# Enclosed motorised linear slide, sold without motor

**Who and why**
- For component suppliers to machine builders, who fit it into small packaging machines, XY stages and small routers.
- They want one bolt-on axis instead of aligning guides and a drive themselves.
- A middle-priced product: it must cost clearly less than precision stages, yet arrive aligned.

**Performance**
- 200 mm working travel, with at least 10 mm overtravel at each end.
- Carries 40 kg lying or 20 kg upright, with the payload's centre up to 50 mm out from the load face.
- 392 N thrust at the load face; 100 mm/s.
- Returns to a position within ±0.03 mm, approached from the same side.
- Survives being driven into either end at 100 mm/s with 40 kg aboard.

**Size and mass**
- Without motor: at most 510 mm long, 140 mm wide and 100 mm from mounting face to load face.
- At most 6.5 kg.

**Fits to**
- The buyer's NEMA 23 stepper of 1.2 N m: 38.1 mm pilot, M4 screws on a 47.14 mm square, 6.35 mm shaft, 21 mm long.
- Machine frames whose hole spacing we don't know. Both slide and load must go back in the same place after removal.
- The buyer's limit switches, on M3 screws, adjustable along the travel.
- Motor, brake, switches and cables are the buyer's.

**Environment and care**
- Indoors, 0 to 40 °C. Falling chips and dust must stay off the working parts. No washdown.
- Regreased from outside, at any point of travel, without dismantling.

**Making it**
- 1,500 a year.
- We are a machining and assembly shop for linear motion parts.
- Dedicated tooling must stay modest at this volume.
- One fitter assembles each unit with hand tools; no shimming or selective fitting.

**Design reasoning**

## What the loads come to

Lying, 40 kg is 392 N, or 98 N on each of four guide blocks. Upright, the load also tips the carriage. The 20 kg (196 N) hangs 50 mm outside the load face, which I place 45 mm above the drive axis, so the arm is 95 mm. With the blocks 64 mm apart along the travel, 196 × 95 / 64 / 2 gives about 146 N per block. Lying, with the 392 N of thrust acting at the load face as well, it is 98 + 392 × 45 / 64 / 2 = 236 N. The worst case in normal running is upright, with those 392 N pulling down besides the weight: 146 + 138 = 284 N on a block. Miniature profile guides are rated in kilonewtons, so stiffness and alignment govern.

The heaviest steady thrust comes when the motor stalls against an end stop, and a strike at speed briefly exceeds it. These loads size the supports and buffers.

## A 5 mm screw instead of a belt

A belt on a 20-tooth, 3 mm pitch pulley moves 60 mm a turn. It needs 392 × 0.060 / 2π = 3.7 N m, three times what the motor has. A ball screw of 5 mm lead at 90% efficiency needs 392 × 0.005 / (2π × 0.9) = 0.35 N m. A 10 mm lead would need 0.69 N m and double the full step to 0.05 mm. At 5 mm, 100 mm/s is 1,200 rpm.

The screw is the common 16 mm size with a flanged nut. Its 13.5 mm root over 375 mm between bearings buckles at about 24 kN. The motor's stall thrust is 1.2 × 2π × 0.9 / 0.005 = 1.36 kN.

A ball screw runs back under load: 20 kg upright puts about 0.14 N m on the motor. Upright machines therefore need a motor with a power-off brake.

## Keeping chips out within 510 mm

Bellows that close to a fifth of their open length still take 57.5 mm when shut, for 230 mm of movement. At the motor end they would fit above the bearings and coupling. At the far end the carriage stops 14.5 mm from the end plate, so the slide would grow by 43 mm to 503 mm. That uses up nearly all the length allowed, and chips collect in the folds and wear them. A moving steel strip fits, but it wears and needs guides and tension.

I choose a rigid cover, fixed at both ends, with the carriage wrapped round it. The cover is 98 mm wide with 2 mm walls. The carriage is a closed ring: its bridge passes above the cover, and its floor reaches in under the skirts to the mechanism. The price is an open slot 12 mm high along each side. Shelves on the base reach 8 mm inward of the skirts' outer faces, so falling chips land on them and not on the rails.

## Where the length goes

From the far end: end plate 8, floating support 10, buffer 13, saddle 101.5 between its buffer seats, movement 230, buffer 13, fixed support 23, retainer and its gap 5, lock nut 8, space 4.5, coupling 35, gap 1, motor plate 8. That makes 460 mm. The movement is 200 mm of work and 15 mm of overtravel at each end.

## Guides that align themselves to milled edges

Two 12 mm round shafts held only at their ends, 350 mm apart, would sag about 0.8 mm under 392 N at mid-span. That is too much for a router head. Two 12 mm profile rails, screwed down along their whole length, avoid it.

The base is an extruded 6063 channel, 120 by 48 mm. At 1,500 a year its die is cheaper than milling channels from solid, and the shape gives slots for M6 mounting nuts and M3 switch nuts without cutting. In steel the base alone would weigh about 5.4 kg against 1.85 kg. Its mounting face is milled first. Bolted on that face, it then gets its rail lands and 2 mm datum shoulders, so no fitter has to shim the rails.

The saddle joins four blocks, nut and carriage. A keel under it butts on one row of blocks, and the other row has 0.4 mm of side room and follows its own rail. The nut sits in a bore 0.4 mm larger than its body and finds the screw's axis before its flange is tightened.

## Holding the screw at one end only

Between 20 °C and either end of the temperature range, an aluminium base and a steel screw differ by about 11e-6 × 375 × 20 = 0.08 mm. Fixing both ends would turn that into thrust. The motor end is therefore fixed, and the far bearing slides in its bore.

Axial play at the fixed end would go straight into the carriage's position. I use a matched, preloaded pair of 12 × 28 × 8 angular contact bearings, clamped by a lock nut and a retainer. Two 4 mm dowels carry the thrust into the base: 1,360 / (2 × 12.6) = 54 MPa in shear at stall, and at most 3,100 / (2 × 12.6) = 123 MPa for a moment in an end strike. A jaw coupling rated at 7 N m joins screw and motor.

## Running into the ends

Two polyurethane buffers at each end of the saddle give an estimated 815 N/mm per pair. Stall thrust squeezes them 1.7 mm. A powered strike with 40 kg at 100 mm/s should take about 3.8 mm, with a peak of 815 × 3.8 = 3.1 kN. At 4 mm the saddle's nose lands flat on the floating support, which the end plate backs. At the motor end the nut's screw heads land after 6.5 mm, when the outermost wipers overhang the rails by 0.2 mm.

## Cross bars for a frame we don't know

The base's two nut slots lie 90 mm apart, so on their own they fit only frames drilled to that. Two bars under the base, each 138 × 36 × 10.5 mm, take up other spacings. Two M6 screws hold each bar in the base's slots, anywhere along the travel. A slot across its underside takes nuts for the frame's own screws, up to 128 mm apart; four such nuts come loose in the box.

The screw pulls the base against the buffers' push, so an end strike puts at most 3,100 − 1,360 = 1,740 N on the frame. Four M6 screws tightened to 6 N m clamp with about 5 kN each and hold 4 × 5,000 × 0.15 = 3,000 N by friction. Between bars 200 mm apart, 392 N bends the base by less than 0.01 mm.

The frame's two 5 mm datum pins pass beside the bars and must stand 16 mm out of the frame: 10.5 for the bars and 5.5 in the base's floor. A push of 50 N on the loose slide bends one by about 0.01 mm. Along the travel, the frame's screws have to lie at least 13 mm from the pins.

## Grease through the carriage's sides

Three flush nipples travel with the carriage, outside the cover. Two feed a row of blocks each, through the carriage floor, the saddle and a small manifold between the blocks. The third feeds the nut. O-rings seal the joints, and at the blocks their rubber wipers do.

## Making and assembling it

Base, cover, carriage and saddle are cut from extrusions; all but the cover are then milled on their working faces. Plates, supports, manifolds and cross bars are milled; the retainer and spacers are turned. The buffers need one small mould. Rails, blocks, screw, bearings and coupling are bought.

The saddle is 93 mm wide and the base's shelves are 82 mm apart, so a long notch, 96 mm wide, lets the finished screw and saddle drop straight onto the blocks. The far support slides in from the end. A straight driver then tightens the nut's flange through holes in the fixed support and retainer. Carriage, coupling and motor plate follow, and the cover slides through. The cross bars are screwed on last. There are no cables inside.

For service the cover slides out lengthwise, which needs its own 460 mm of free space at one end. The coupling's clamp screws are then in reach.

## Check against the brief

What must change under chips is not yet in the model that follows, and holds up its release.

- **Travel:** met, 200 mm plus 15 mm at each end, where 10 mm is asked.
- **Size:** met, 460 × 138 × 99.5 mm with the cross bars, of the 510 × 140 × 100 mm allowed; without them it is 124 mm wide and 89 mm high.
- **Mass:** estimated at 5.5 to 6.2 kg, of which the cross bars and their screws are 0.24 kg; to be weighed.
- **Payload:** the guides see up to about 284 N per block in normal running, and more for a moment in an end strike; running under full load is to be tested.
- **Thrust:** met at low speed, 0.35 N m of 1.2 N m, or 0.52 N m when 20 kg is lifted as well.
- **100 mm/s:** to be tested with the buyer's motor and driver, since a stepper loses torque with speed.
- **Repeatability ±0.03 mm:** to be tested.
- **End strike:** to be tested; the estimate leaves only 0.2 mm before the nose lands. Polyurethane softens with heat, so the squeeze at 40 °C must be worked out before release, and the buffers made stiffer if it exceeds 4 mm. The buffers are not made for a loaded fall: 20 kg over 230 mm is up to 45 J, and a pair absorbs 6.5 J in 4 mm. Loosening the motor or coupling takes the brake off an upright load, so the carriage must first be run down onto its lower buffers, or its load propped from below if the motor is dead; a warning laser-marked on the motor plate, beside the motor, says so.
- **Motor fit:** met, with a 38.16 mm bore for the pilot, four M4 threads on the 47.14 mm square and a 6.35 mm hub bore. The hub grips its full 11 mm on the shaft.
- **Frame fit:** met for screws that come through the frame from behind, in holes up to 128 mm apart across the travel. Wider or tapped holes stay open, and buyers must be asked whether they have them. The cross bars slide along the travel and their nuts across it; without the bars the frame must have holes 90 mm apart. Six M5 screws through the floor, with the bars off, need a hole pattern of their own. Two 5 mm datum holes return the slide to its place, and two in the carriage return the load.
- **Switches:** met, by an M3 nut slot on each side.
- **Chips and dust:** met for chips falling on a slide that lies flat. Missed on an upright slide, where falling chips can enter the slots and land on the carriage's upper end. Missed for dust or chips thrown sideways, which can enter the slots. The assembly notch is the weakest place, with 1 mm of overlap when the carriage is away. With the cross bars on, the six screw holes in the floor are open from below as well, and must get plugs. Brush strips let into the base's top edges, outside the notch, must close both slots and bend flat under the carriage, which clears the base by 2 mm; that fit, their drag and what dust they let by have to be tested.
- **Greasing:** met, with the cover on and at any position.
- **Assembly:** met, without shims or selective fitting; the dowels and the far bearing go in with a hand press.
- **Tooling:** four extrusion dies, one small mould and simple jigs; not costed.
- **0 to 40 °C:** the far bearing takes up the 0.08 mm of growth; running at both limits is to be tested.
- **Arriving aligned:** milled shoulders set the rails and the keel squares the saddle; how straight the carriage runs is to be measured.
- **Price:** not costed.

design.py (build123d, millimetres) builds the pieces and their assembly, and ends with product, the parts list, where each made piece names the folder of its shop programs. Its other words: bodies: what moves as one, the first standing still; joins: how the copies of a body hold; joints: a tree, each at 0 in the pose drawn; flexible: thin and springy; stops: copies that meet at the end of a range; couples: gears, screws, belts and cables; order: each copy with the way it comes from, and how far; show: about six seconds of the product at work; stands: false if it is held, hung or bolted down; mounted: what a wall, door or bench holds; part_of: the larger machine; carries: the load of its use; yearly: how many are made in a year; spec: the ratings, loads, sizes and flows of such a product; drives: what moves each axis; tools: tool points with their payload; unit: two parts of one bought reducer or screw. Part 1 of 2:

FILE: design.py
"""Enclosed ball screw linear module, size 120, screw 1605, for a NEMA 23 motor.

Pieces are drawn with X across the body, Y up from the mounting face (every "height") and Z along the travel.
The module stands on its far end, cover toward -y, with the carriage on its lower buffers.
"""
import math

from build123d import *


# ---- Body
LENGTH = 460
WIDTH = 120
AXIS = 44  # height of the screw
PLATE = 8  # thickness of both end plates
BASE_LENGTH = LENGTH - 2 * PLATE
STROKE = 230  # 200 working and 15 of overtravel at each end
LEAD = 5

# ---- Holes
PITCH = {3: 0.5, 4: 0.7, 5: 0.8, 6: 1.0}  # ISO metric coarse
CLEARANCE = {3: 3.4, 4: 4.5, 5: 5.5, 6: 6.6}  # ISO 273 medium
BREAK = 0.3  # chamfer on edges and mouths
LEAD_IN = 0.5  # chamfer on seats and spigots
DRILL_POINT = 118
REAM_STOCK = 0.2
REAM_RUN_OUT = 0.5
DOWEL_D, DOWEL_LENGTH = 4, 12
DOWEL_PRESS, DOWEL_SLIP = 3.98, 4.02
DOWEL_IN, DOWEL_DEPTH = 8, 4.5  # pressed into the base, and the room for what stands out
DOWEL_FLOAT = 1  # the second dowel of each pair stands in a slot this much longer than wide

# ---- Base
WALL_HEIGHT = 48
WALL = 6
LIP_X, LIP = 41, 3  # the shelf that shields each rail
NOTCH_X, NOTCH_PLAY, NOTCH_R = 48, 2, 3.5  # a long notch in each shelf lets the saddle straight down onto its blocks
FLOOR = 7
LAND, LAND_X = 12, 23  # height and inner edge of the rail lands
SHOULDER, SHOULDER_WIDTH = 2, 3  # datum rib beside each rail
FLUTE_WIDTH, FLUTE_DEPTH = 6, 1
BASE_FLUTES = (7, 39.5)
BASE_LINE = 15
SENSOR_SLOT = 29.5
SENSOR_MOUTH, SENSOR_LIP = 3.4, 1.2
SENSOR_ROOM = (5.8, 2.7)  # T-slot for ISO 4032 M3 nuts
SENSOR_NUTS, SENSOR_NUT_FLATS = 6, 5.5  # two for each of the buyer's three switches
MOUNT_SLOT_X, MOUNT_MOUTH, MOUNT_LIP = 45, 6.6, 2.5
MOUNT_ROOM = (10.5, 5.6)  # T-slot for DIN 557 M6 nuts
MOUNT_NUT, MOUNT_NUT_HEIGHT = 10, 5.2  # two in each slot hold the cross bars
FLOOR_HOLE_X, FLOOR_HOLE_PITCH = 13, 130
FLOOR_BORE = (9.5, 3)  # counterbore for ISO 4762 M5
DATUM_D, DATUM_PITCH = 5, 300  # two 5 H7 holes on the centre line align the base on the machine
PLATE_SCREW_X, PLATE_SCREW_LOW, PLATE_SCREW_HIGH = 55, 7.5, 42
PLATE_THREAD = 11
PLATE_DOWEL_X = 26

# ---- Cross bars: they slide along the base's slots, and nuts for the machine's screws slide across in theirs
BAR_LENGTH, BAR_WIDTH, BAR = 138, 36, 10.5
BAR_PITCH = 200  # as delivered
BAR_LINE = 8  # from a bar's middle to its slot on one side, and to its screws on the other
BAR_BORE = (11, 6.2)  # counterbore for ISO 4762 M6

# ---- Cover
COVER_TOP, COVER_WIDTH, COVER_FLAT = 81, 98, 62
COVER_DROP, SKIRT = 6, 60
COVER_WALL = 2
COVER_PLAY = 0.4  # to the end plates' sides
COVER_THREAD = 8

# ---- End plates
MOTOR_PILOT, MOTOR_SQUARE = 38.16, 47.14  # NEMA 23: the 38.1 pilot slips in; four M4
PLATE_BORE = (8, 4.5)  # counterbore for ISO 4762 M4
PLATE_COVE = 7
RELIEF_D, RELIEF = 20, 3.5  # pocket for the screw's far end

# ---- Carriage
CARRIAGE_Z = 77.5  # its middle, on the lower buffers
CARRIAGE_LENGTH, CARRIAGE_WIDTH = 110, 124
LOAD_FACE, BRIDGE_TOP = 89, 87.5
STRIP, STRIP_FLANK = 10, 2  # its width at half height, and the run of the slope down to the bridge
GAP = 2  # to the cover and the base
STRIP_PITCH, STRIP_THREAD = 22.5, 10  # M5
STRIP_DOWEL, STRIP_DOWEL_DEPTH = 5, 8  # 5 H7 for the load's dowels
STRIP_MOUTH = 0.7
ACCESS_D, ACCESS_X, ACCESS_Z = 11, 21, 33.5
CARRIAGE_FLUTES = (61.5, 82.5)
CARRIAGE_LINE = 66.5
FLAG_HEIGHT, FLAG_Z, FLAG_THREAD = 60.5, -37.5, 6  # M3 for the buyer's switch flag, which the flute keeps from turning
SEAT, DECK = 64, 76  # under and upper side of the carriage's floor
SEAT_INNER, SEAT_OUTER, WEB = 14, 26.5, 6
SEAT_BORE_DEPTH = 6.5
SEAT_DOWEL_Z, SEAT_DOWEL_IN = 20, 6

# ---- Guides: MGN12 rails with MGN12H blocks
RAIL_X = 33
RAIL_WIDTH, RAIL_HEIGHT, RAIL_LENGTH = 12, 8, 350
RAIL_PITCH, RAIL_HOLES, RAIL_BORE = 25, 14, (6, 4.5)
RAIL_Z = 18.5
RACE, RACE_DEPTH = 5.5, 0.9
BLOCK_WIDTH, BLOCK_TOP, BLOCK_UNDER = 27, 13, 3
BLOCK_BODY, BLOCK_CAP, BLOCK_WIPER = 32.4, 5, 1.5
BLOCK_HOLES, BLOCK_THREAD = 20, 3.5
BLOCK_Z = 32
BLOCK_PLAY = 0.03
OIL_HOLE, OIL_HEIGHT = 2, 10.5  # in each end of a block
WIPER_SCREW_HEIGHT, WIPER_SINK, WIPER_THREAD = 6.5, 1, 3.5

# ---- Ball screw SFU1605, its ends machined to suit the two supports
SCREW_D, SCREW_NECK = 16, 13
BALL, BALL_CIRCLE = 3.2, 16.7
NUT_D, NUT_LENGTH = 28, 42
FLANGE_D, FLANGE, FLANGE_FLATS, FLANGE_CIRCLE = 48, 10, 40, 38
FLANGE_ANGLES = (45, 90, 135, 225, 270, 315)
SHAFT_PLAY, SHAFT_PRESS = 0.01, 0.01  # h7 in the coupling, m5 in the floating bearing
JOURNAL_PLAY = 0.005  # h5: the matched pair slides on, and keeps the preload that it was ground to
LOCK_THREAD = 12
LOCK_COLLAR, LOCK_LENGTH, LOCK_FLATS = 1.5, 8, 19  # RN12
SCREW_END = 6  # the far end, along the travel

# ---- Saddle
SADDLE_HALF = 46.5  # half its width, and from its middle to the lower buffers and to the flange's seat
SADDLE_FOOT, TOWER_X = 9, 28
STEP_X, STEP_GAP = 39, 0.2  # the steps beside the tower carry the buffers, and lie just under the carriage's floor
NOSE_X = 18.5  # half the width of the nose between the lower buffers
KEEL, CROWN, CROWN_X = 20, 68, 13.5
SADDLE_VOID = 27.6
SADDLE_THREAD = 13
WELL_D = 6  # sinks the inner block screws
KEEL_PLAY = 0.4  # to the right row of blocks; the left row (+X) butts on the keel, which squares the saddle and centres the nut's bore
KEEL_LEAD_IN = 1
NUT_BORE = NUT_D + 0.4  # the nut finds the screw's axis before its flange is tightened
CHANNEL = FLANGE_FLATS + 0.4

# ---- Greasing: one nipple for each row of blocks and one for the nut, all flush in the carriage's sides
NIPPLE_HEIGHT = 55  # low enough for its way to stay in the carriage's floor
NIPPLE_D, NIPPLE_LENGTH, NIPPLE_HEAD = 4, 4.5, 0.5  # M4 with a countersunk head
NUT_FEED_Z = 32  # the nut's nipple, on the left side
NUT_PORT_X, NUT_PORT_HEIGHT = 17, 37  # where the grease enters the flange's seat
WAY, BRANCH = 2.5, 2  # the long drillings in the saddle, and the short ones that run into them
PLUG, PLUG_THREAD = 3, 4  # the M3 set screw that closes the nut's way
ORING_BORE, ORING_CORD, ORING_ROOM = 3, 1.5, 1.2  # at every joint of a way, squeezed by a fifth
MANIFOLD_WIDTH, MANIFOLD = 20, 4.5  # between the two blocks of a row: it places and feeds them
MANIFOLD_SQUEEZE = 0.1  # into each block's rubber wiper
MANIFOLD_SCREW_X, MANIFOLD_SCREW_Z, MANIFOLD_THREAD = 5, 4.5, 6.5
MANIFOLD_SINK = 6.8  # for ISO 10642 M3

# ---- Supports and bearings
FIXED_BEARING = (12, 28, 8)  # 7001, a matched pair, face to face
BEARING_BALL, BEARING_BALLS = 4.76, 9
FLOAT_BEARING = (10, 26, 8)  # 6000
FLOAT_RING_GAP = (15.1, 15.3)  # diameters between its two rings
SEAT_PLAY, FLOAT_PLAY = 0.01, 0.02  # H7 for the pair, G7 for the ring that slides
FIXED_LENGTH, FIXED_LIP, FIXED_LIP_D = 23, 5, 24
FLOAT_LENGTH = 10
SUPPORT_SHOULDER, SUPPORT_PLAY = 48, 0.06
FOOT_PITCH = 12
SUPPORT_DOWEL_X = 28  # two dowels take the screw's thrust into the base
KEY_HOLE = 6  # through fixed support and retainer, in line with each flange screw
RETAINER_D, RETAINER, RETAINER_CIRCLE = 48, 4.5, 38
RETAINER_ANGLES = (0, 67.5, 180, 247.5)  # between the key holes
RETAINER_GAP = 0.5  # under its flange, so that the spigot bears on the narrowest pair of rings too
RETAINER_THREAD = 10
RECESS = 1  # keeps the retainer off the inner ring
SPACER_D, SPACER, SPACER_BORE = 17, 7, 12.05
CLIP_GROOVE, CLIP = 9.6, 1  # DIN 471 for a 10 shaft

# ---- Buffers of 95 Shore A: a pair gives 1.7 under the motor's stall thrust, and stops 40 kg from 100 mm/s under power
BUFFER_D, BUFFER_TIP, BUFFER = 18, 17, 13
BUFFER_X, BUFFER_HEIGHT, BUFFER_THREAD = 30, 37, 8
BUFFER_WELL = (5.8, 6.2)  # at the washer and at the tip
BUFFER_GIVE = 4  # then the saddle's nose lands flat on the floating support, before a block reaches its rail's end
WASHER_D, WASHER_BORE, WASHER = 9, 3.2, 0.8  # ISO 7093 M3, moulded into the buffer's foot; the screw tightens on it

# ---- Jaw coupling
COUPLING_D, COUPLING, HUB = 30, 35, 11
COUPLING_SEAT, MOTOR_SHAFT = 10, 6.35  # the NEMA 23 shaft is 1/4 inch
CLAMP_X, CLAMP_SEAT = 10, 4

# ---- Sizes that follow
SHOULDER_X = RAIL_X + RAIL_WIDTH / 2
COVER_UNDER = COVER_TOP - COVER_WALL
SADDLE_UNDER = LAND + BLOCK_TOP
KEEL_X = {1: RAIL_X - BLOCK_WIDTH / 2, -1: RAIL_X - BLOCK_WIDTH / 2 - KEEL_PLAY}
NOSE = SADDLE_HALF + BUFFER - BUFFER_GIVE
CARRIAGE_UNDER = WALL_HEIGHT + GAP
STEP = CARRIAGE_UNDER - STEP_GAP
ORING_SEAT = ORING_BORE + 2 * ORING_CORD
MANIFOLD_LENGTH = 2 * (BLOCK_Z - BLOCK_CAP - BLOCK_WIPER + MANIFOLD_SQUEEZE) - BLOCK_BODY
OIL_DROP = BLOCK_TOP - OIL_HEIGHT
NIPPLE_THREAD = NIPPLE_LENGTH + 1.5
NIPPLE_WAY = CARRIAGE_WIDTH / 2 - RAIL_X + WAY / 2
PLUG_WAY = STEP_X - NUT_PORT_X + WAY / 2
STRIP_X = (CARRIAGE_WIDTH - STRIP) / 2
SENSOR_NUT_CORNERS = SENSOR_NUT_FLATS / math.cos(math.radians(30))
FLOAT_Z = CARRIAGE_Z - SADDLE_HALF - BUFFER - FLOAT_LENGTH  # against the end plate, which backs it when the carriage strikes
FIXED_Z = CARRIAGE_Z + CARRIAGE_LENGTH / 2 + STROKE + BUFFER
FLOAT_BEARING_Z = FLOAT_Z + (FLOAT_LENGTH - FLOAT_BEARING[2]) / 2
FIXED_BEARING_Z = FIXED_Z + FIXED_LIP
PAIR = 2 * FIXED_BEARING[2]
SPIGOT = FIXED_LENGTH - FIXED_LIP - PAIR + RETAINER_GAP
SPIGOT_D = FIXED_BEARING[1] - 0.05
RETAINER_BORE = SPACER_D + 1  # a gap seal round the spacer
RETAINER_Z = FIXED_Z + FIXED_LENGTH + RETAINER_GAP
LOCK_Z = FIXED_BEARING_Z + PAIR + SPACER
LOCK_SCREW_Z = (LOCK_COLLAR + LOCK_LENGTH) / 2
THREAD_END = LOCK_Z + LOCK_LENGTH + 1.5
COUPLING_Z = LENGTH - PLATE - 1 - COUPLING
FLANGE_Z = CARRIAGE_Z + SADDLE_HALF
NOTCH_Z = (CARRIAGE_Z - SADDLE_HALF - NOTCH_PLAY, CARRIAGE_Z + CARRIAGE_LENGTH / 2 + NOTCH_PLAY)

# ---- Hole patterns, as points (x, height, z) on the face that they enter
SIDES = (-1, 1)
RAIL_STATIONS = [(RAIL_LENGTH - RAIL_PITCH * (RAIL_HOLES - 1)) / 2 + RAIL_PITCH * k for k in range(RAIL_HOLES)]
RAIL_TAPS = [(s * RAIL_X, LAND, RAIL_Z + z) for s in SIDES for z in RAIL_STATIONS]
FIXED_FEET = [(s * RAIL_X, SUPPORT_SHOULDER, (FIXED_LENGTH + t * FOOT_PITCH) / 2) for s in SIDES for t in SIDES]
FLOAT_FEET = [(s * RAIL_X, SUPPORT_SHOULDER, FLOAT_LENGTH / 2) for s in SIDES]
SUPPORT_TAPS = [(x, LAND, start + z) for start, feet in ((FLOAT_Z, FLOAT_FEET), (FIXED_Z, FIXED_FEET)) for x, _, z in feet]
FIXED_DOWELS = [(s * SUPPORT_DOWEL_X, LAND, FIXED_LENGTH / 2) for s in SIDES]
SUPPORT_DOWELS = [(x, h, FIXED_Z + z) for x, h, z in FIXED_DOWELS]
DATUM_HOLES = [(0, 0, (LENGTH + t * DATUM_PITCH) / 2) for t in SIDES]
BAR_PLACES = [(LENGTH + t * BAR_PITCH) / 2 for t in SIDES]
BAR_HOLES = [(s * MOUNT_SLOT_X, -BAR, BAR_LINE) for s in SIDES]
FLOOR_HOLES = [(s * FLOOR_HOLE_X, FLOOR, LENGTH / 2 + k * FLOOR_HOLE_PITCH) for s in SIDES for k in (-1, 0, 1)]
STRIP_TAPS = [(s * STRIP_X, LOAD_FACE, k * STRIP_PITCH) for s in SIDES for k in (-2, -1, 1, 2)]
STRIP_DOWELS = [(s * STRIP_X, LOAD_FACE, 0) for s in SIDES]
FLAG_TAPS = [(-CARRIAGE_WIDTH / 2, FLAG_HEIGHT, FLAG_Z)]
BLOCKS = [(s * RAIL_X, t * BLOCK_Z) for s in SIDES for t in SIDES]
BLOCK_SCREWS = [(x + s * BLOCK_HOLES / 2, SADDLE_UNDER + SADDLE_FOOT, z + t * BLOCK_HOLES / 2) for x, z in BLOCKS for s in SIDES for t in SIDES]
WELLS = [(x, SEAT, z) for x, _, z in BLOCK_SCREWS if abs(x) < TOWER_X]
FEEDS = [(-1, 0), (1, 0), (1, NUT_FEED_Z)]  # side and place along the travel: the two rows of blocks, then the nut
NIPPLES = [((s * CARRIAGE_WIDTH / 2, NIPPLE_HEIGHT, z), (s, 0, 0)) for s, z in FEEDS]  # each with the way that it faces
ROW_PORTS = [(s * RAIL_X, SADDLE_UNDER, 0) for s in SIDES]
NUT_PORT = (NUT_PORT_X, NUT_PORT_HEIGHT, SADDLE_HALF)
PLUG_TAP = (STEP_X, NUT_PORT_HEIGHT, NUT_FEED_Z)
MANIFOLD_HOLES = [(s * MANIFOLD_SCREW_X, -MANIFOLD, s * MANIFOLD_SCREW_Z) for s in SIDES]
MANIFOLD_TAPS = [(x + dx, h, z) for x, h, _ in ROW_PORTS for dx, _, z in MANIFOLD_HOLES]


def plate_screws(z, heights=(PLATE_SCREW_LOW, PLATE_SCREW_HIGH)):
    return [(s * PLATE_SCREW_X, h, z) for s in SIDES for h in heights]


def plate_dowels(z):
    return [(s * PLATE_DOWEL_X, LAND / 2, z) for s in SIDES]


def motor_taps(z):
    return [(s * MOTOR_SQUARE / 2, AXIS + t * MOTOR_SQUARE / 2, z) for s in SIDES for t in SIDES]


def seat_screws(height):
    return [(s * ACCESS_X, height, t * ACCESS_Z) for s in SIDES for t in SIDES]


def seat_dowels(height):
    return [(0, height, t * SEAT_DOWEL_Z) for t in SIDES]


def buffer_taps(z):
    return [(s * BUFFER_X, BUFFER_HEIGHT, z) for s in SIDES]


def feeds(height):
    return [(s * RAIL_X, height, z) for s, z in FEEDS]


def cover_screws(height):
    return [(0, height, z) for z in (PLATE / 2, LENGTH - PLATE / 2)]


def bolt_circle(d, angles, height, z):
    return [(d / 2 * math.cos(math.radians(a)), height + d / 2 * math.sin(math.radians(a)), z) for a in angles]


def flange_screws(height, z):
    return bolt_circle(FLANGE_CIRCLE, FLANGE_ANGLES, height, z)


def retainer_screws(height, z):
    return bolt_circle(RETAINER_CIRCLE, RETAINER_ANGLES, height, z)


# ---- Sections: corners (x, height, radius). "stock" is what an extrusion carries on faces that are milled.
def mirrored(half):
    return half + [(-x, h, r) for x, h, r in reversed(half)]


def flute(x, height):
    """A shallow groove with sloping flanks in an upright side."""
    low, high, flank = height - FLUTE_WIDTH / 2, height + FLUTE_WIDTH / 2, 1.5 * FLUTE_DEPTH
    return [(x, low, 0.5), (x - FLUTE_DEPTH, low + flank, 0.5), (x - FLUTE_DEPTH, high - flank, 0.5), (x, high, 0.5)]


def fine_line(x, height):
    return [(x, height - 0.7, 0.4), (x - 0.5, height, 0.4), (x, height + 0.7, 0.4)]


def tee(mouth, lip, room):
    """A T-slot as (across, depth)."""
    half = [(-mouth / 2, 0), (-mouth / 2, lip), (-room[0] / 2, lip), (-room[0] / 2, lip + room[1])]
    return half + [(-a, d) for a, d in reversed(half)]


def base_section(stock=0, back=0):
    """back: the stock on the mounting face."""
    side, inner, rib, boss = WIDTH / 2, WIDTH / 2 - WALL, SHOULDER_X + SHOULDER_WIDTH, PLATE_SCREW_X - 4.5
    roof = MOUNT_LIP + MOUNT_ROOM[1] + 3.4
    return mirrored([
        *[(MOUNT_SLOT_X + a, d, 0.4) if d else (MOUNT_SLOT_X + a, -back, back / 2) for a, d in tee(MOUNT_MOUTH, MOUNT_LIP, MOUNT_ROOM)],
        (side - LEAD_IN - back, -back, back), (side, LEAD_IN, 0.5),
        *flute(side, BASE_FLUTES[0]),
        *fine_line(side, BASE_LINE),
        *[(side - d, SENSOR_SLOT + a, 0.4) for a, d in tee(SENSOR_MOUTH, SENSOR_LIP, SENSOR_ROOM)],
        *flute(side, BASE_FLUTES[1]),
        (side, WALL_HEIGHT, 3), (LIP_X, WALL_HEIGHT, 1), (LIP_X, WALL_HEIGHT - LIP, 1),
        (boss, WALL_HEIGHT - LIP, 1.5), (boss, PLATE_SCREW_HIGH - 3, 2), (inner, PLATE_SCREW_HIGH - 6.5, 2),
        (inner, roof, 3), (rib, roof, 1), (rib, LAND + SHOULDER, 0.5),
        (SHOULDER_X - stock, LAND + SHOULDER, stock), (SHOULDER_X - stock, LAND + stock, stock),
        (LAND_X, LAND + stock, stock), (LAND_X, FLOOR, 3)])


def cover_inside(play=0):
    """The cover's inner side, from the shoulder's foot to the flat."""
    slope = math.atan2(COVER_DROP, (COVER_WIDTH - COVER_FLAT) / 2)
    crease = COVER_FLAT / 2 - COVER_WALL * math.tan(slope / 2)
    x = COVER_WIDTH / 2 - COVER_WALL
    return [(x - play, COVER_UNDER - (x - crease) * math.tan(slope) - play, 1 + 5 * play), (crease - 4 * play, COVER_UNDER, 4)]


def cover_section():
    side, flat = COVER_WIDTH / 2, COVER_FLAT / 2
    return mirrored([
        *reversed(cover_inside()), (side - COVER_WALL, SKIRT, 0.8), (side, SKIRT, 0.8), (side, COVER_TOP - COVER_DROP, 3),
        (flat + 0.5, COVER_TOP, 0.4), (flat, COVER_TOP - 0.5, 0.4), (flat - 0.5, COVER_TOP, 0.4)])


def plate_outline():
    tongue = cover_inside(COVER_PLAY)
    return mirrored([(WIDTH / 2, 0, 1), (WIDTH / 2, WALL_HEIGHT, 3), (tongue[0][0], WALL_HEIGHT, PLATE_COVE), *tongue])


def carriage_section(stock=0):
    side, web, under = CARRIAGE_WIDTH / 2, TOWER_X + 1, CARRIAGE_UNDER - stock
    foot, slope = side - STRIP - STRIP_FLANK / 2, STRIP_FLANK / (LOAD_FACE - BRIDGE_TOP)
    return mirrored([
        (SEAT_INNER, CROWN + 1, 1), (SEAT_INNER, SEAT - stock, stock), (SEAT_OUTER, SEAT - stock, stock),
        (SEAT_OUTER, SEAT + 2, 1), (web, SEAT + 2, 1), (web, under, stock), (side - LEAD_IN - stock, under, stock), (side, CARRIAGE_UNDER + LEAD_IN, 0.5),
        *flute(side, CARRIAGE_FLUTES[0]), *fine_line(side, CARRIAGE_LINE), *flute(side, CARRIAGE_FLUTES[1]),
        (side, LOAD_FACE + stock, stock), (foot + STRIP_FLANK + slope * stock, LOAD_FACE + stock, stock), (foot, BRIDGE_TOP, 0.8)])


def carriage_window():
    """The void that the cover runs through."""
    side, web = COVER_WIDTH / 2 + GAP, TOWER_X + 1 + WEB
    return mirrored([(web - 6, DECK, 3), (web, DECK - 6, 3), (web, SKIRT - GAP, 2), (side, SKIRT - GAP, 1.5), (side, COVER_TOP + GAP, 1.5)])


def saddle_section(stock=0):
    foot = SADDLE_UNDER + SADDLE_FOOT

    def half(keel):
        return [
            (keel - KEEL_LEAD_IN, KEEL, 0.5), (keel + stock, KEEL + KEEL_LEAD_IN + stock, stock), (keel + stock, SADDLE_UNDER - stock, stock),
            (SADDLE_HALF, SADDLE_UNDER - stock, stock), (SADDLE_HALF, foot, 0.5), (STEP_X, foot, 0.5), (STEP_X, STEP + stock, stock),
            (TOWER_X + stock, STEP + stock, stock), (TOWER_X + stock, SEAT + stock, stock), (CROWN_X + stock, SEAT + stock, stock), (CROWN_X + stock, CROWN, 1)]

    return half(KEEL_X[1]) + [(-x, h, r) for x, h, r in reversed(half(KEEL_X[-1]))]


def support_outline():
    foot, crown = SHOULDER_X - SUPPORT_PLAY / 2, RETAINER_D / 2
    return mirrored([(foot, LAND, 1), (foot, SUPPORT_SHOULDER, 1), (crown, SUPPORT_SHOULDER, 5.5), (crown, AXIS + crown, 10)])


def rail_section(play=0):
    side = RAIL_WIDTH / 2 + play
    return mirrored([(side, 0, 0.5), (side, RACE - 1.2 + play, 0), (side - RACE_DEPTH, RACE, 0.9), (side, RACE + 1.2 - play, 0), (side, RAIL_HEIGHT + play, 0.5)])


# ---- Features
def sketch_of(corners):
    """A closed outline with its corners rounded."""
    with BuildSketch() as outline:
        with BuildLine():
            Polyline([c[:2] for c in corners], close=True)
        make_face()
        for radius in sorted({c[2] for c in corners} - {0}):
            spots = [Vector(c[:2]) for c in corners if c[2] == radius]
            fillet([v for v in outline.vertices() if any((Vector(v) - s).length < 1e-6 for s in spots)], radius)
    return outline.sketch


def turned(profile):
    """A half section (radius, z) on the XZ plane, to be revolved about Z."""
    with BuildSketch(Plane.XZ) as half:
        with BuildLine():
            Polyline(profile, close=True)
        make_face()
    return half.sketch


def holes(places, outward, *steps, mouth=BREAK, exit_mouth=0, blind=False):
    """Cuts stepped holes in the piece being built. steps: (diameter, depth), from the mouth inward."""
    wall, top = [(steps[0][0] / 2 + mouth, 0)] if mouth else [], mouth
    for d, depth in steps:
        wall += [(d / 2, -top), (d / 2, -depth)]
        top = depth
    r = wall[-1][0]
    if exit_mouth:
        wall[-1:] = [(r, exit_mouth - top), (r + exit_mouth, -top)]
    tip = top + (r / math.tan(math.radians(DRILL_POINT / 2)) if blind else 0)
    with BuildPart() as drill:
        revolve(turned([(0, 0), *wall, (0, -tip)]), Axis.Z)
    with Locations([Plane(place, z_dir=outward) for place in places]):
        add(drill.part, mode=Mode.SUBTRACT)


def drilled_depth(size, thread):
    """A blind tapped hole is drilled three pitches deeper than its thread."""
    return thread + 3 * PITCH[size]


def tapped(places, outward, size, thread, mouth=BREAK):
    holes(places, outward, (size, thread), (size - PITCH[size], drilled_depth(size, thread)), mouth=mouth, blind=True)


def pilot_drill(d):
    return round(d - REAM_STOCK, 1)


def reamed(places, outward, d, depth, mouth=BREAK):
    holes(places, outward, (d, depth), (pilot_drill(d), depth + REAM_RUN_OUT), mouth=mouth, blind=True)


def dowel_slot(place, outward, along, depth):
    mouth = Plane(place, x_dir=along, z_dir=outward)
    for width, amount, taper in ((DOWEL_SLIP, depth, 0), (DOWEL_SLIP + 2 * BREAK, BREAK, 45)):
        with BuildSketch(mouth) as slot:
            SlotCenterToCenter(DOWEL_FLOAT, width)
        extrude(slot.sketch, -amount, taper=taper, mode=Mode.SUBTRACT)


def blind_dowel_slot(place, outward):
    holes([place], outward, (pilot_drill(DOWEL_SLIP), DOWEL_DEPTH + REAM_RUN_OUT), mouth=0, blind=True)
    dowel_slot(place, outward, (1, 0, 0), DOWEL_DEPTH)


def grease_way(places, outward, d, depth):
    holes(places, outward, (d, depth), mouth=0, blind=True)


def end_edges(part):
    """The outer edges of both end faces."""
    ends = part.faces().sort_by(Axis.Z)
    return ends[0].outer_wire().edges() + ends[-1].outer_wire().edges()


UP, DOWN, MOTORWARD, FARWARD = (0, 1, 0), (0, -1, 0), (0, 0, 1), (0, 0, -1)
ON_FLOOR = (Align.CENTER, Align.CENTER, Align.MIN)


# ---- Made pieces
def make_base():
    with BuildPart() as base:
        extrude(Plane.XY.offset(PLATE) * sketch_of(base_section()), BASE_LENGTH, dir=MOTORWARD)
        holes(RAIL_TAPS, UP, (3, LAND))
        holes(SUPPORT_TAPS, UP, (5, LAND))
        holes(FLOOR_HOLES, UP, FLOOR_BORE, (CLEARANCE[5], FLOOR), mouth=0)
        with BuildSketch(Plane.XZ.offset(-WALL_HEIGHT)), Locations((0, sum(NOTCH_Z) / 2)):
            RectangleRounded(2 * NOTCH_X, NOTCH_Z[1] - NOTCH_Z[0], NOTCH_R)
        extrude(amount=LIP, mode=Mode.SUBTRACT)
        holes(DATUM_HOLES, DOWN, (DATUM_D, FLOOR))
        reamed(SUPPORT_DOWELS, UP, DOWEL_PRESS, DOWEL_IN)
        for z, outward in ((PLATE, FARWARD), (LENGTH - PLATE, MOTORWARD)):
            tapped(plate_screws(z), outward, 4, PLATE_THREAD)
            reamed(plate_dowels(z), outward, DOWEL_PRESS, DOWEL_IN)
    return base.part


def make_cover():
    with BuildPart() as cover:
        extrude(sketch_of(cover_section()), LENGTH, dir=MOTORWARD)
        holes(cover_screws(COVER_TOP), UP, (CLEARANCE[4], COVER_WALL), mouth=0)
    return cover.part


def plate_blank():
    """What both plates share. Its inner face lies on z = 0."""
    with BuildPart() as plate:
        extrude(sketch_of(plate_outline()), PLATE, dir=MOTORWARD)
        chamfer(end_edges(plate), BREAK)
        holes(plate_screws(PLATE), MOTORWARD, PLATE_BORE, (CLEARANCE[4], PLATE), mouth=0)
        # The two high counterbores run out through the corners.
        with BuildSketch(Plane.XY.offset(PLATE)):
            for x, h, _ in plate_screws(PLATE, [PLATE_SCREW_HIGH]):
                with Locations(Location((x, h), math.copysign(45, -x))):
                    Rectangle(PLATE_BORE[0], 2 * PLATE_BORE[0], align=(Align.CENTER, Align.MIN))
        extrude(amount=-PLATE_BORE[1], mode=Mode.SUBTRACT)
        hole, slot = plate_dowels(0)
        reamed([hole], FARWARD, DOWEL_SLIP, DOWEL_DEPTH)
        blind_dowel_slot(slot, FARWARD)
        tapped([(0, COVER_UNDER, PLATE / 2)], UP, 4, COVER_THREAD)
    return plate.part


def make_end_plate():
    with BuildPart() as plate:
        add(plate_blank())
        holes([(0, AXIS, 0)], FARWARD, (RELIEF_D, RELIEF))
    return plate.part


def make_motor_plate():
    with BuildPart() as plate:
        add(plate_blank())
        holes([(0, AXIS, PLATE)], MOTORWARD, (MOTOR_PILOT, PLATE), mouth=LEAD_IN, exit_mouth=LEAD_IN)
        holes(motor_taps(PLATE), MOTORWARD, (4, PLATE))
    return plate.part


def make_carriage():
    """One hollow extrusion round the cover."""
    with BuildPart() as carriage:
        with BuildSketch():
            add(sketch_of(carriage_section()))
            add(sketch_of(carriage_window()), mode=Mode.SUBTRACT)
        extrude(amount=CARRIAGE_LENGTH / 2, dir=MOTORWARD, both=True)
        # The four large holes let the seat screws and their key through
        holes(seat_screws(BRIDGE_TOP), UP, (ACCESS_D, BRIDGE_TOP - DECK + SEAT_BORE_DEPTH), (CLEARANCE[6], BRIDGE_TOP - SEAT), mouth=LEAD_IN)
        tapped(STRIP_TAPS, UP, 5, STRIP_THREAD, STRIP_MOUTH)
        reamed(STRIP_DOWELS, UP, STRIP_DOWEL, STRIP_DOWEL_DEPTH, STRIP_MOUTH)
        hole, slot = seat_dowels(CROWN + 1)
        holes([hole], DOWN, (DOWEL_SLIP, DECK - CROWN - 1))
        dowel_slot(slot, DOWN, MOTORWARD, DECK - CROWN - 1)
        tapped(FLAG_TAPS, (-1, 0, 0), 3, FLAG_THREAD, mouth=0)
        # From each nipple a way runs in through the floor and down to the saddle's step
        for place, outward in NIPPLES:
            holes([place], outward, (NIPPLE_D, NIPPLE_THREAD), (NIPPLE_D - PITCH[NIPPLE_D], NIPPLE_WAY), mouth=NIPPLE_HEAD, blind=True)
        grease_way(feeds(CARRIAGE_UNDER), DOWN, BRANCH, NIPPLE_HEIGHT - CARRIAGE_UNDER)
    return carriage.part


def make_saddle():
    with BuildPart() as saddle:
        with BuildSketch(Plane.XY.offset(-NOSE)):
            add(sketch_of(saddle_section()))
            with Locations((0, AXIS)):
                Circle(SADDLE_VOID / 2, mode=Mode.SUBTRACT)
        extrude(amount=NOSE + CARRIAGE_LENGTH / 2, dir=MOTORWARD)
        # The lower buffers stand in rebates beside the nose.
        with Locations([(s * (NOSE_X + SADDLE_HALF / 2), AXIS, -NOSE) for s in SIDES]):
            Box(SADDLE_HALF, 2 * FLANGE_D, NOSE - SADDLE_HALF, align=ON_FLOOR, mode=Mode.SUBTRACT)
        # The nut's flange lies in a channel; the cheeks beside it carry the upper buffers.
        with Locations((0, AXIS, SADDLE_HALF)):
            Box(CHANNEL, 2 * FLANGE_D, FLANGE, align=ON_FLOOR, mode=Mode.SUBTRACT)
        holes([(0, AXIS, SADDLE_HALF)], MOTORWARD, (NUT_BORE, NUT_LENGTH - FLANGE + 2), mouth=LEAD_IN)
        tapped(flange_screws(AXIS, SADDLE_HALF), MOTORWARD, 5, SADDLE_THREAD)
        holes(WELLS, UP, (WELL_D, SEAT - SADDLE_UNDER - SADDLE_FOOT), mouth=0)
        holes(BLOCK_SCREWS, UP, (CLEARANCE[3], SADDLE_FOOT), mouth=0)
        tapped(seat_screws(SEAT), UP, 6, SADDLE_THREAD)
        reamed(seat_dowels(CROWN), UP, DOWEL_PRESS, SEAT_DOWEL_IN)
        tapped(buffer_taps(-SADDLE_HALF), FARWARD, 3, BUFFER_THREAD)
        tapped(buffer_taps(CARRIAGE_LENGTH / 2), MOTORWARD, 3, BUFFER_THREAD)
        # Grease for the blocks goes straight through to the manifolds.
        holes(feeds(STEP), UP, (ORING_SEAT, ORING_ROOM - STEP_GAP), mouth=0)
        holes(ROW_PORTS, DOWN, (ORING_SEAT, ORING_ROOM), (WAY, STEP - SADDLE_UNDER), mouth=0)
        tapped(MANIFOLD_TAPS, DOWN, 3, MANIFOLD_THREAD)
        # Grease for the nut goes down, in along a plugged way, and out at the flange's seat.
        grease_way(feeds(STEP)[-1:], UP, BRANCH, STEP - NUT_PORT_HEIGHT)
        holes([PLUG_TAP], (1, 0, 0), (3, PLUG_THREAD), (WAY, PLUG_WAY), blind=True)
        holes([NUT_PORT], MOTORWARD, (ORING_SEAT, ORING_ROOM), (BRANCH, SADDLE_HALF - NUT_FEED_Z), mouth=0, blind=True)
    return saddle.part


def manifold_outline():
    """Seen from below: corners (x, z, radius)."""
    return mirrored([(MANIFOLD_WIDTH / 2, -MANIFOLD_LENGTH / 2, 1), (MANIFOLD_WIDTH / 2, MANIFOLD_LENGTH / 2, 1)])


def make_grease_manifold():
    """Its upper face lies on y = 0. Its bore lines up with the oil holes of the two blocks that butt on its ends."""
    with BuildPart() as manifold:
        extrude(Plane.XZ * sketch_of(manifold_outline()), MANIFOLD, dir=DOWN)
        chamfer(manifold.faces().sort_by(Axis.Y)[0].edges(), LEAD_IN)
        holes(MANIFOLD_HOLES, DOWN, (CLEARANCE[3], MANIFOLD), mouth=(MANIFOLD_SINK - CLEARANCE[3]) / 2)
        holes([(0, -OIL_DROP, MANIFOLD_LENGTH / 2)], MOTORWARD, (OIL_HOLE, MANIFOLD_LENGTH), mouth=0)
        grease_way([(0, 0, 0)], UP, WAY, OIL_DROP)
    return manifold.part


def make_fixed_support():
    with BuildPart() as support:
        extrude(sketch_of(support_outline()), FIXED_LENGTH, dir=MOTORWARD)
        chamfer(end_edges(support), BREAK)
        holes([(0, AXIS, FIXED_LENGTH)], MOTORWARD, (FIXED_BEARING[1] + SEAT_PLAY, FIXED_LENGTH - FIXED_LIP), (FIXED_LIP_D, FIXED_LENGTH), mouth=LEAD_IN, exit_mouth=LEAD_IN)
        tapped(retainer_screws(AXIS, FIXED_LENGTH), MOTORWARD, 4, RETAINER_THREAD)
        holes(flange_screws(AXIS, FIXED_LENGTH), MOTORWARD, (KEY_HOLE, FIXED_LENGTH))
        holes(FIXED_FEET, UP, (CLEARANCE[5], SUPPORT_SHOULDER - LAND), mouth=0)
        # The base's shoulders place it across; the dowels stand in slots and place it along the travel only.
        for place in FIXED_DOWELS:
            blind_dowel_slot(place, DOWN)
    return support.part


def make_floating_support():
    with BuildPart() as support:
        extrude(sketch_of(support_outline()), FLOAT_LENGTH, dir=MOTORWARD)
        chamfer(end_edges(support), BREAK)
        holes([(0, AXIS, FLOAT_LENGTH)], MOTORWARD, (FLOAT_BEARING[1] + FLOAT_PLAY, FLOAT_LENGTH), mouth=LEAD_IN, exit_mouth=LEAD_IN)
        holes(FLOAT_FEET, UP, (CLEARANCE[5], SUPPORT_SHOULDER - LAND), mouth=0)
    return support.part


def make_bearing_retainer():
    with BuildPart() as retainer:
        with BuildSketch():
            Circle(RETAINER_D / 2)
        extrude(amount=RETAINER)
        chamfer(retainer.edges(), BREAK)
        with BuildSketch():
            Circle(SPIGOT_D / 2)
        extrude(amount=-SPIGOT)
        chamfer(retainer.edges().sort_by(Axis.Z)[0], LEAD_IN)
        holes([(0, 0, -SPIGOT)], FARWARD, (FIXED_LIP_D, RECESS), (RETAINER_BORE, SPIGOT + RETAINER), mouth=0)
        holes(retainer_screws(0, RETAINER), MOTORWARD, (CLEARANCE[4], RETAINER), mouth=0)
        holes(flange_screws(0, RETAINER), MOTORWARD, (KEY_HOLE, RETAINER), mouth=0)
    return retainer.part


def make_spacer():
    with BuildPart() as spacer:
        Cylinder(SPACER_D / 2, SPACER, align=ON_FLOOR)
        Hole(SPACER_BORE / 2)
        chamfer(spacer.edges().filter_by(GeomType.CIRCLE), BREAK)
    return spacer.part


def make_buffer():
    with BuildPart() as buffer:
        Cone(BUFFER_D / 2, BUFFER_TIP / 2, BUFFER, align=ON_FLOOR)
        fillet(buffer.edges().sort_by(Axis.Z)[-1], 0.8)
        # The room of the washer, and a drafted well for an M3 screw, whose head stays far below the tip.
        revolve(turned([(0, 0), (WASHER_D / 2, 0), (WASHER_D / 2, WASHER), (BUFFER_WELL[0] / 2, WASHER), (BUFFER_WELL[1] / 2, BUFFER), (0, BUFFER)]), Axis.Z, mode=Mode.SUBTRACT)
    return buffer.part


def make_cross_bar():
    """Its upper face lies on y = 0, against the base."""
    with BuildPart() as bar:
        Box(BAR_LENGTH, BAR, BAR_WIDTH, align=(Align.CENTER, Align.MAX, Align.CENTER))
        chamfer(bar.edges(), BREAK)
        end = Plane((-BAR_LENGTH / 2, -BAR, -BAR_LINE), x_dir=MOTORWARD, z_dir=(-1, 0, 0))
        extrude(end * sketch_of([(a, d, 0) for a, d in tee(MOUNT_MOUTH, MOUNT_LIP, MOUNT_ROOM)]), BAR_LENGTH, dir=(1, 0, 0), mode=Mode.SUBTRACT)
        holes(BAR_HOLES, DOWN, BAR_BORE, (CLEARANCE[6], BAR), mouth=0)
    return bar.part


# ---- Bought units
def make_rail():
    with BuildPart() as rail:
        extrude(sketch_of(rail_section()), RAIL_LENGTH, dir=MOTORWARD)
        chamfer(end_edges(rail), BREAK)
        holes([(0, RAIL_HEIGHT, z) for z in RAIL_STATIONS], UP, RAIL_BORE, (3.5, RAIL_HEIGHT), mouth=0)
    return rail.part


def block_slice(length, inset):
    """A length of guide block that wraps the rail's races."""
    side = BLOCK_WIDTH / 2 - inset
    with BuildPart() as piece:
        with BuildSketch():
            add(sketch_of(mirrored([(side, BLOCK_UNDER, 0.5), (side, BLOCK_TOP - inset, 0.5)])))
            add(sketch_of(rail_section(BLOCK_PLAY)), mode=Mode.SUBTRACT)
        extrude(amount=length / 2, dir=MOTORWARD, both=True)
    return piece.part


BLOCK_TAPS = [(s * BLOCK_HOLES / 2, BLOCK_TOP, t * BLOCK_HOLES / 2) for s in SIDES for t in SIDES]


def wiper_screws(z):
    return [(s * BLOCK_HOLES / 2, WIPER_SCREW_HEIGHT, z) for s in SIDES]


def make_guide_block():  # its balls are left out
    with BuildPart() as block:
        add(block_slice(BLOCK_BODY, 0))
        holes(BLOCK_TAPS, UP, (3, BLOCK_THREAD + 0.5), mouth=0)
        for t in SIDES:
            holes(wiper_screws(t * BLOCK_BODY / 2), (0, 0, t), (1.6, WIPER_THREAD), mouth=0)
    return block.part


def make_block_cap():
    with BuildPart() as cap:
        add(block_slice(BLOCK_CAP, 0.3))
        holes(wiper_screws(BLOCK_CAP / 2), MOTORWARD, (1.8, BLOCK_CAP), mouth=0)
        # The oil hole leads to the ball returns; here it opens onto the rail
        holes([(0, OIL_HEIGHT, BLOCK_CAP / 2)], MOTORWARD, (OIL_HOLE, BLOCK_CAP), mouth=0)
        holes([(0, RAIL_HEIGHT, 0)], DOWN, (1.5, OIL_HEIGHT - RAIL_HEIGHT), mouth=0)
    return cap.part


def make_block_wiper():
    with BuildPart() as wiper:
        add(block_slice(BLOCK_WIPER, 0.6))
        holes(wiper_screws(BLOCK_WIPER / 2), MOTORWARD, (3.2, WIPER_SINK), (1.8, BLOCK_WIPER), mouth=0)
        holes([(0, OIL_HEIGHT, BLOCK_WIPER / 2)], MOTORWARD, (OIL_HOLE, BLOCK_WIPER), mouth=0)
    return wiper.part


def make_ball_screw():
    far, near, stub = (FLOAT_BEARING[0] + SHAFT_PRESS) / 2, (FIXED_BEARING[0] - JOURNAL_PLAY) / 2, (COUPLING_SEAT - SHAFT_PLAY) / 2
    start, stop, end = FLOAT_BEARING_Z + FLOAT_BEARING[2], FIXED_BEARING_Z - SPACER, COUPLING_Z + HUB
    clip, c = FLOAT_BEARING_Z - CLIP - 0.1, LEAD_IN
    with BuildPart() as screw:
        revolve(turned([
            (0, SCREW_END), (far - c, SCREW_END), (far, SCREW_END + c), (far, clip), (CLIP_GROOVE / 2, clip), (CLIP_GROOVE / 2, FLOAT_BEARING_Z),
            (far, FLOAT_BEARING_Z), (far, start), (SCREW_NECK / 2, start), (SCREW_NECK / 2, start + 1), (SCREW_D / 2, start + 2),
            (SCREW_D / 2, stop - c), (SCREW_D / 2 - c, stop), (near, stop), (near, LOCK_Z - 1), (LOCK_THREAD / 2, LOCK_Z - 1),
            (LOCK_THREAD / 2, THREAD_END - c), (LOCK_THREAD / 2 - c, THREAD_END), (stub, THREAD_END), (stub, end - c), (stub - c, end), (0, end)]), Axis.Z)
        with BuildPart(mode=Mode.PRIVATE) as groove:
            with BuildLine() as turn:
                Helix(LEAD, LEAD, BALL_CIRCLE / 2)
            with BuildSketch(Plane.XZ), Locations((BALL_CIRCLE / 2, 0)):
                Circle(BALL / 2)
            sweep(path=turn.line, is_frenet=True)
        with Locations([(0, 0, start - 1 + LEAD * k) for k in range(math.ceil((stop - start + BALL) / LEAD))]):
            add(groove.part, mode=Mode.SUBTRACT)
    return screw.part


def make_ball_nut():  # its balls, returns and wipers are left out
    """The flange's seat lies on z = 0."""
    with BuildPart() as nut:
        with BuildSketch():
            Circle(FLANGE_D / 2)
            Rectangle(FLANGE_FLATS, FLANGE_D + 1, mode=Mode.INTERSECT)
        extrude(amount=FLANGE)
        with BuildSketch():
            Circle(NUT_D / 2 - SHAFT_PLAY)
        extrude(amount=FLANGE - NUT_LENGTH)
        chamfer(nut.edges().sort_by(Axis.Z)[0], LEAD_IN)
        holes([(0, 0, FLANGE)], MOTORWARD, (SCREW_D + 0.06, NUT_LENGTH), mouth=0)
        holes(flange_screws(0, FLANGE), MOTORWARD, (CLEARANCE[5], FLANGE), mouth=0)
        # The grease hole enters by the seat and turns in to the ball track; the maker's plug in the rim is one with the flange
        port = Vector(NUT_PORT_X, NUT_PORT_HEIGHT - AXIS, 0)
        grease_way([port], FARWARD, BRANCH, FLANGE / 2)
        grease_way([(0, 0, FLANGE / 2)], -port, WAY, port.length + WAY / 2)
    return nut.part


def make_grease_nipple():  # its ball and spring are left out
    """The face of its head lies on z = 0."""
    r, bore = NIPPLE_D / 2, 0.6
    with BuildPart() as nipple:
        revolve(turned([(bore, -NIPPLE_LENGTH), (r - BREAK, -NIPPLE_LENGTH), (r, BREAK - NIPPLE_LENGTH), (r, -NIPPLE_HEAD), (r + NIPPLE_HEAD, 0), (1.5, 0), (bore, -0.9)]), Axis.Z)
        Box(0.6, 2 * NIPPLE_D, 0.8, mode=Mode.SUBTRACT)
    return nipple.part


def make_inner_ring(bore, outside, width):  # the loose balls are drawn as one with it and their cage is left out
    circle = (bore + outside) / 4
    with BuildPart() as ring:
        Cylinder(circle - 1.45, width, align=ON_FLOOR)
        Hole(bore / 2)
        chamfer(ring.edges().filter_by(GeomType.CIRCLE), BREAK)
        with Locations((0, 0, width / 2)), PolarLocations(circle, BEARING_BALLS):
            Sphere(BEARING_BALL / 2, rotation=(0, 90, 0))
    return ring.part


def make_outer_ring(bore, outside, width):  # its two seals are drawn as one with it
    """The ring's face, with the low shoulder, lies on z = 0; the high shoulder, which takes the thrust, is at its back."""
    circle = (bore + outside) / 4
    lip, rim = circle - 1.15, outside / 2

    def half(land):
        return [(land, 1.2), (lip, 1.2), (lip, 0.4), (land, 0.4), (land, 0), (rim - BREAK, 0), (rim, BREAK)]

    high, low = circle + 1.5, circle + BEARING_BALL / 2 - 0.05
    with BuildPart() as ring:
        revolve(turned([(high, width / 2), (low, width / 2), *half(low), *[(r, width - z) for r, z in reversed(half(high))]]), Axis.Z)
        with Locations((0, 0, width / 2)):
            Torus(circle, BEARING_BALL / 2 + 0.03, mode=Mode.SUBTRACT)
    return ring.part


def make_plain_ring(bore, outside):  # a ring of the 6000 bearing, without its balls
    with BuildPart() as ring:
        Cylinder(outside / 2, FLOAT_BEARING[2], align=ON_FLOOR)
        Hole(bore / 2)
    return ring.part


def make_lock_nut():
    with BuildPart() as nut:
        Cylinder(SPACER_D / 2, LOCK_COLLAR, align=ON_FLOOR)
        with BuildSketch(Plane.XY.offset(LOCK_COLLAR)):
            Circle(11.5)
            Rectangle(LOCK_FLATS, LOCK_FLATS, mode=Mode.INTERSECT)
        extrude(amount=LOCK_LENGTH - LOCK_COLLAR)
        holes([(0, 0, LOCK_LENGTH)], MOTORWARD, (LOCK_THREAD, LOCK_LENGTH), exit_mouth=BREAK)
        holes([(0, LOCK_FLATS / 2, LOCK_SCREW_Z)], UP, (4, LOCK_FLATS / 2), mouth=0)
    return nut.part


def make_circlip():
    with BuildPart() as clip:
        with BuildSketch():
            with Locations((0, -0.4)):
                Circle(6.2)
            with Locations((0, 6.3)), GridLocations(3.8, 0, 2, 1):
                Circle(1.5)
                Circle(0.75, mode=Mode.SUBTRACT)
            Circle(CLIP_GROOVE / 2, mode=Mode.SUBTRACT)
            Rectangle(1, 9, align=(Align.CENTER, Align.MIN), mode=Mode.SUBTRACT)
        extrude(amount=CLIP)
    return clip.part


def sectors(inner, outer, span, angles):
    """Ring sectors, span degrees wide, about these angles."""
    with BuildSketch() as fan:
        for angle in angles:
            with BuildLine():
                Polyline((0, 0), *[Vector(2 * outer, 0).rotate(Axis.Z, angle + s * span / 2) for s in SIDES], close=True)
            make_face()
        Circle(outer, mode=Mode.INTERSECT)
        Circle(inner, mode=Mode.SUBTRACT)
    return fan.sketch


def make_coupling_hub(bore):
    with BuildPart() as hub:
        Cylinder(COUPLING_D / 2, HUB, align=ON_FLOOR)
        extrude(Plane.XY.offset(HUB) * sectors(8, COUPLING_D / 2, 45, (90, 270)), COUPLING - 2 * HUB - 1, dir=MOTORWARD)
        holes([(0, 0, 0)], FARWARD, (bore, HUB))
        Box(COUPLING_D, 1.2, HUB, align=(Align.MIN, Align.CENTER, Align.MIN), mode=Mode.SUBTRACT)
        holes([(CLAMP_X, COUPLING_D / 2, HUB / 2)], UP, (7.4, COUPLING_D / 2 - CLAMP_SEAT), (4.3, COUPLING_D / 2), (4, COUPLING_D), mouth=0)
    return hub.part


def make_coupling_spider():
    with BuildPart() as spider:
        with BuildSketch():
            add(sectors(7, COUPLING_D / 2 - 0.2, 45, range(45, 360, 90)))
            Circle(7.8)
            Circle(5.25, mode=Mode.SUBTRACT)
        extrude(amount=COUPLING - 2 * HUB, dir=MOTORWARD)
    return spider.part


# ---- Standard parts
CAP_HEADS = {1.6: (3, 1.5), 3: (5.5, 2.5), 4: (7, 3), 5: (8.5, 4), 6: (10, 5)}  # ISO 4762: head, key


def key_socket(z, key, depth):
    with BuildSketch(Plane.XY.offset(z)) as hexagon:
        RegularPolygon(key / 2, 6, major_radius=False)
    extrude(hexagon.sketch, -depth, mode=Mode.SUBTRACT)


def shank(d, length):
    return [(0, -length), (0.38 * d, -length), (d / 2, 0.12 * d - length), (d / 2, 0)]


def make_cap_screw(d, length):
    head, key = CAP_HEADS[d]
    with BuildPart() as screw:
        revolve(turned([*shank(d, length), (head / 2, 0), (head / 2, 0.9 * d), (head / 2 - 0.08 * d, d), (0, d)]), Axis.Z)
        key_socket(d, key, 0.55 * d)
    return screw.part


def make_retainer_screw():
    """ISO 7380 M4 x 12: its low head leaves room for the lock nut's spanner."""
    with BuildPart() as screw:
        with BuildSketch(Plane.XZ):
            with BuildLine():
                Polyline((1.55, 2.2), (0, 2.2), *shank(4, 12), (3.8, 0), (3.8, 0.3))
                RadiusArc((3.8, 0.3), (1.55, 2.2), -4.5)
            make_face()
        revolve(axis=Axis.Z)
        key_socket(2.2, 2.5, 1.3)
    return screw.part


def make_cover_screw():
    """ISO 7045 M4 x 8."""
    with BuildPart() as screw:
        revolve(turned([*shank(4, 8), (4, 0), (4, 3.1), (0, 3.1)]), Axis.Z)
        fillet(screw.edges().sort_by(Axis.Z)[-1], 1.7)
        with BuildSketch(Plane.XY.offset(3.1)):
            Rectangle(4.4, 1)
            Rectangle(1, 4.4)
        extrude(amount=-2, mode=Mode.SUBTRACT)
    return screw.part


def make_manifold_screw():
    """ISO 10642 M3 x 10."""
    with BuildPart() as screw:
        revolve(turned([*shank(3, 10)[:-1], (1.5, -1.86), (3.36, 0), (0, 0)]), Axis.Z)
        key_socket(0, 2, 1.3)
    return screw.part


def make_set_screw(d, length):
    """ISO 4026."""
    with BuildPart() as screw:
        revolve(turned([*shank(d, length), (0, 0)]), Axis.Z)
        key_socket(0, d / 2, 1.5)
    return screw.part


def make_buffer_washer():
    with BuildPart() as washer:
        Cylinder(WASHER_D / 2, WASHER, align=ON_FLOOR)
        Hole(WASHER_BORE / 2)
    return washer.part


def make_o_ring():
    with BuildPart() as ring:
        Torus((ORING_BORE + ORING_CORD) / 2, ORING_CORD / 2)
    return ring.part


def make_dowel():
    with BuildPart() as pin:
        Cylinder(DOWEL_D / 2, DOWEL_LENGTH, align=ON_FLOOR)
        chamfer(pin.edges().filter_by(GeomType.CIRCLE), 0.4)
    return pin.part


def make_sensor_nut():
    """ISO 4032 M3."""
    with BuildPart() as nut:
        with BuildSketch():
            RegularPolygon(SENSOR_NUT_CORNERS / 2, 6)
            Circle(1.5, mode=Mode.SUBTRACT)
        extrude(amount=2.4)
    return nut.part


def make_mounting_nut():
    """DIN 557 M6."""
    with BuildPart() as nut:
        Box(MOUNT_NUT, MOUNT_NUT, MOUNT_NUT_HEIGHT, align=ON_FLOOR)
        Hole(3)
    return nut.part


STAND = Rot(0, 0, 180)
OVER = Rot(0, 180, 0)  # end for end


def at(x=0, height=0, z=0):
    return STAND * Pos(x, height, z)


def facing(point, outward, shift=0):
    """The place of a fastener at that point of a piece that lies `shift` along the travel."""
    return at(z=shift) * Plane(point, z_dir=outward).location

if __name__ == "__main__":
    block, cap, wiper, rail = make_guide_block(), make_block_cap(), make_block_wiper(), make_rail()
    inner, outer = make_inner_ring(*FIXED_BEARING), make_outer_ring(*FIXED_BEARING)
    spacer, buffer, washer, dowel = make_spacer(), make_buffer(), make_buffer_washer(), make_dowel()
    bar, m6x12 = make_cross_bar(), make_cap_screw(6, 12)
    manifold, manifold_screw, nipple, o_ring = make_grease_manifold(), make_manifold_screw(), make_grease_nipple(), make_o_ring()
    m1_6x8, m3x8, m3x10, m3x12 = make_cap_screw(1.6, 8), make_cap_screw(3, 8), make_cap_screw(3, 10), make_cap_screw(3, 12)
    m4x12, m5x20, m5x45, m6x16 = make_cap_screw(4, 12), make_cap_screw(5, 20), make_cap_screw(5, 45), make_cap_screw(6, 16)
    retainer_screw, cover_screw, sensor_nut, mounting_nut = make_retainer_screw(), make_cover_screw(), make_sensor_nut(), make_mounting_nut()
    blocks = [at(x, LAND, CARRIAGE_Z + z) for x, z in BLOCKS]
    block_ends = [place * turn * Pos(0, 0, BLOCK_BODY / 2) for place in blocks for turn in (OVER, Location())]
    buffers = [facing(p, outward, CARRIAGE_Z) for z, outward in ((-SADDLE_HALF, FARWARD), (CARRIAGE_LENGTH / 2, MOTORWARD)) for p in buffer_taps(z)]
    ring_seats = [*[(p, DOWN) for p in ROW_PORTS], (NUT_PORT, MOTORWARD), *[(p, UP) for p in feeds(CARRIAGE_UNDER)]]
    pair = [at(0, AXIS, FIXED_BEARING_Z + PAIR / 2) * turn for turn in (OVER, Location())]
    plates = [at(z=PLATE) * OVER, at(z=LENGTH - PLATE)]
    hubs = [at(0, AXIS, COUPLING_Z), at(0, AXIS, COUPLING_Z + COUPLING) * Rot(0, 0, 90) * OVER]
    sensor_slot = [Plane((SENSOR_LIP - WIDTH / 2, SENSOR_SLOT, PLATE + (k + 0.5) * SENSOR_NUT_CORNERS), x_dir=MOTORWARD, z_dir=(1, 0, 0)) for k in range(SENSOR_NUTS)]
    mount_slots = [Plane((s * MOUNT_SLOT_X, MOUNT_LIP, z + BAR_LINE), x_dir=MOTORWARD, z_dir=UP) for s in SIDES for z in BAR_PLACES]
    assembly = Compound(children=[
        at() * make_base(),  # Base-1
        at() * make_cover(),  # Cover-1
        plates[0] * make_end_plate(),  # End plate-1
        plates[1] * make_motor_plate(),  # Motor plate-1
        at(z=CARRIAGE_Z) * make_carriage(),  # Carriage-1
        at(z=CARRIAGE_Z) * make_saddle(),  # Saddle-1
        at(z=FIXED_Z) * make_fixed_support(),  # Fixed support-1
        at(z=FLOAT_Z) * make_floating_support(),  # Floating support-1
        at(0, AXIS, RETAINER_Z) * make_bearing_retainer(),  # Bearing retainer-1
        *[at(0, AXIS, z) * spacer for z in (FIXED_BEARING_Z - SPACER, FIXED_BEARING_Z + PAIR)],  # Spacer
        *[place * buffer for place in buffers],  # Buffer
        *[place * washer for place in buffers],  # Buffer washer
        *[at(x, h, CARRIAGE_Z + z) * manifold for x, h, z in ROW_PORTS],  # Grease manifold
        *[at(s * RAIL_X, LAND, RAIL_Z) * rail for s in SIDES],  # Rail
        *[place * block for place in blocks],  # Guide block
        *[place * Pos(0, 0, BLOCK_CAP / 2) * cap for place in block_ends],  # Block cap
        *[place * Pos(0, 0, BLOCK_CAP + BLOCK_WIPER / 2) * wiper for place in block_ends],  # Block wiper
        *[place * Pos(p) * m1_6x8 for place in block_ends for p in wiper_screws(BLOCK_CAP + BLOCK_WIPER - WIPER_SINK)],  # Wiper screw
        at(0, AXIS) * make_ball_screw(),  # Ball screw-1
        at(0, AXIS, FLANGE_Z) * make_ball_nut(),  # Ball nut-1
        *[facing(p, outward, CARRIAGE_Z) * nipple for p, outward in NIPPLES],  # Grease nipple
        *[facing(p, outward, CARRIAGE_Z) * Pos(0, 0, -ORING_ROOM / 2) * o_ring for p, outward in ring_seats],  # O-ring
        facing(PLUG_TAP, (1, 0, 0), CARRIAGE_Z) * make_set_screw(3, PLUG),  # Grease plug-1
        *[place * inner for place in pair],  # Fixed bearing inner ring
        *[place * outer for place in pair],  # Fixed bearing outer ring
        at(0, AXIS, FLOAT_BEARING_Z) * make_plain_ring(FLOAT_BEARING[0], FLOAT_RING_GAP[0]),  # Floating bearing inner ring-1
        at(0, AXIS, FLOAT_BEARING_Z) * make_plain_ring(FLOAT_RING_GAP[1], FLOAT_BEARING[1]),  # Floating bearing outer ring-1
        at(0, AXIS, FLOAT_BEARING_Z - CLIP) * make_circlip(),  # Circlip-1
        at(0, AXIS, LOCK_Z) * make_lock_nut(),  # Lock nut-1
        facing((0, AXIS + LOCK_THREAD / 2 + 4, LOCK_SCREW_Z), UP, LOCK_Z) * make_set_screw(4, 4),  # Set screw-1
        hubs[0] * make_coupling_hub(COUPLING_SEAT),  # Screw hub-1
        hubs[1] * make_coupling_hub(MOTOR_SHAFT),  # Motor hub-1
        at(0, AXIS, COUPLING_Z + HUB) * make_coupling_spider(),  # Coupling spider-1
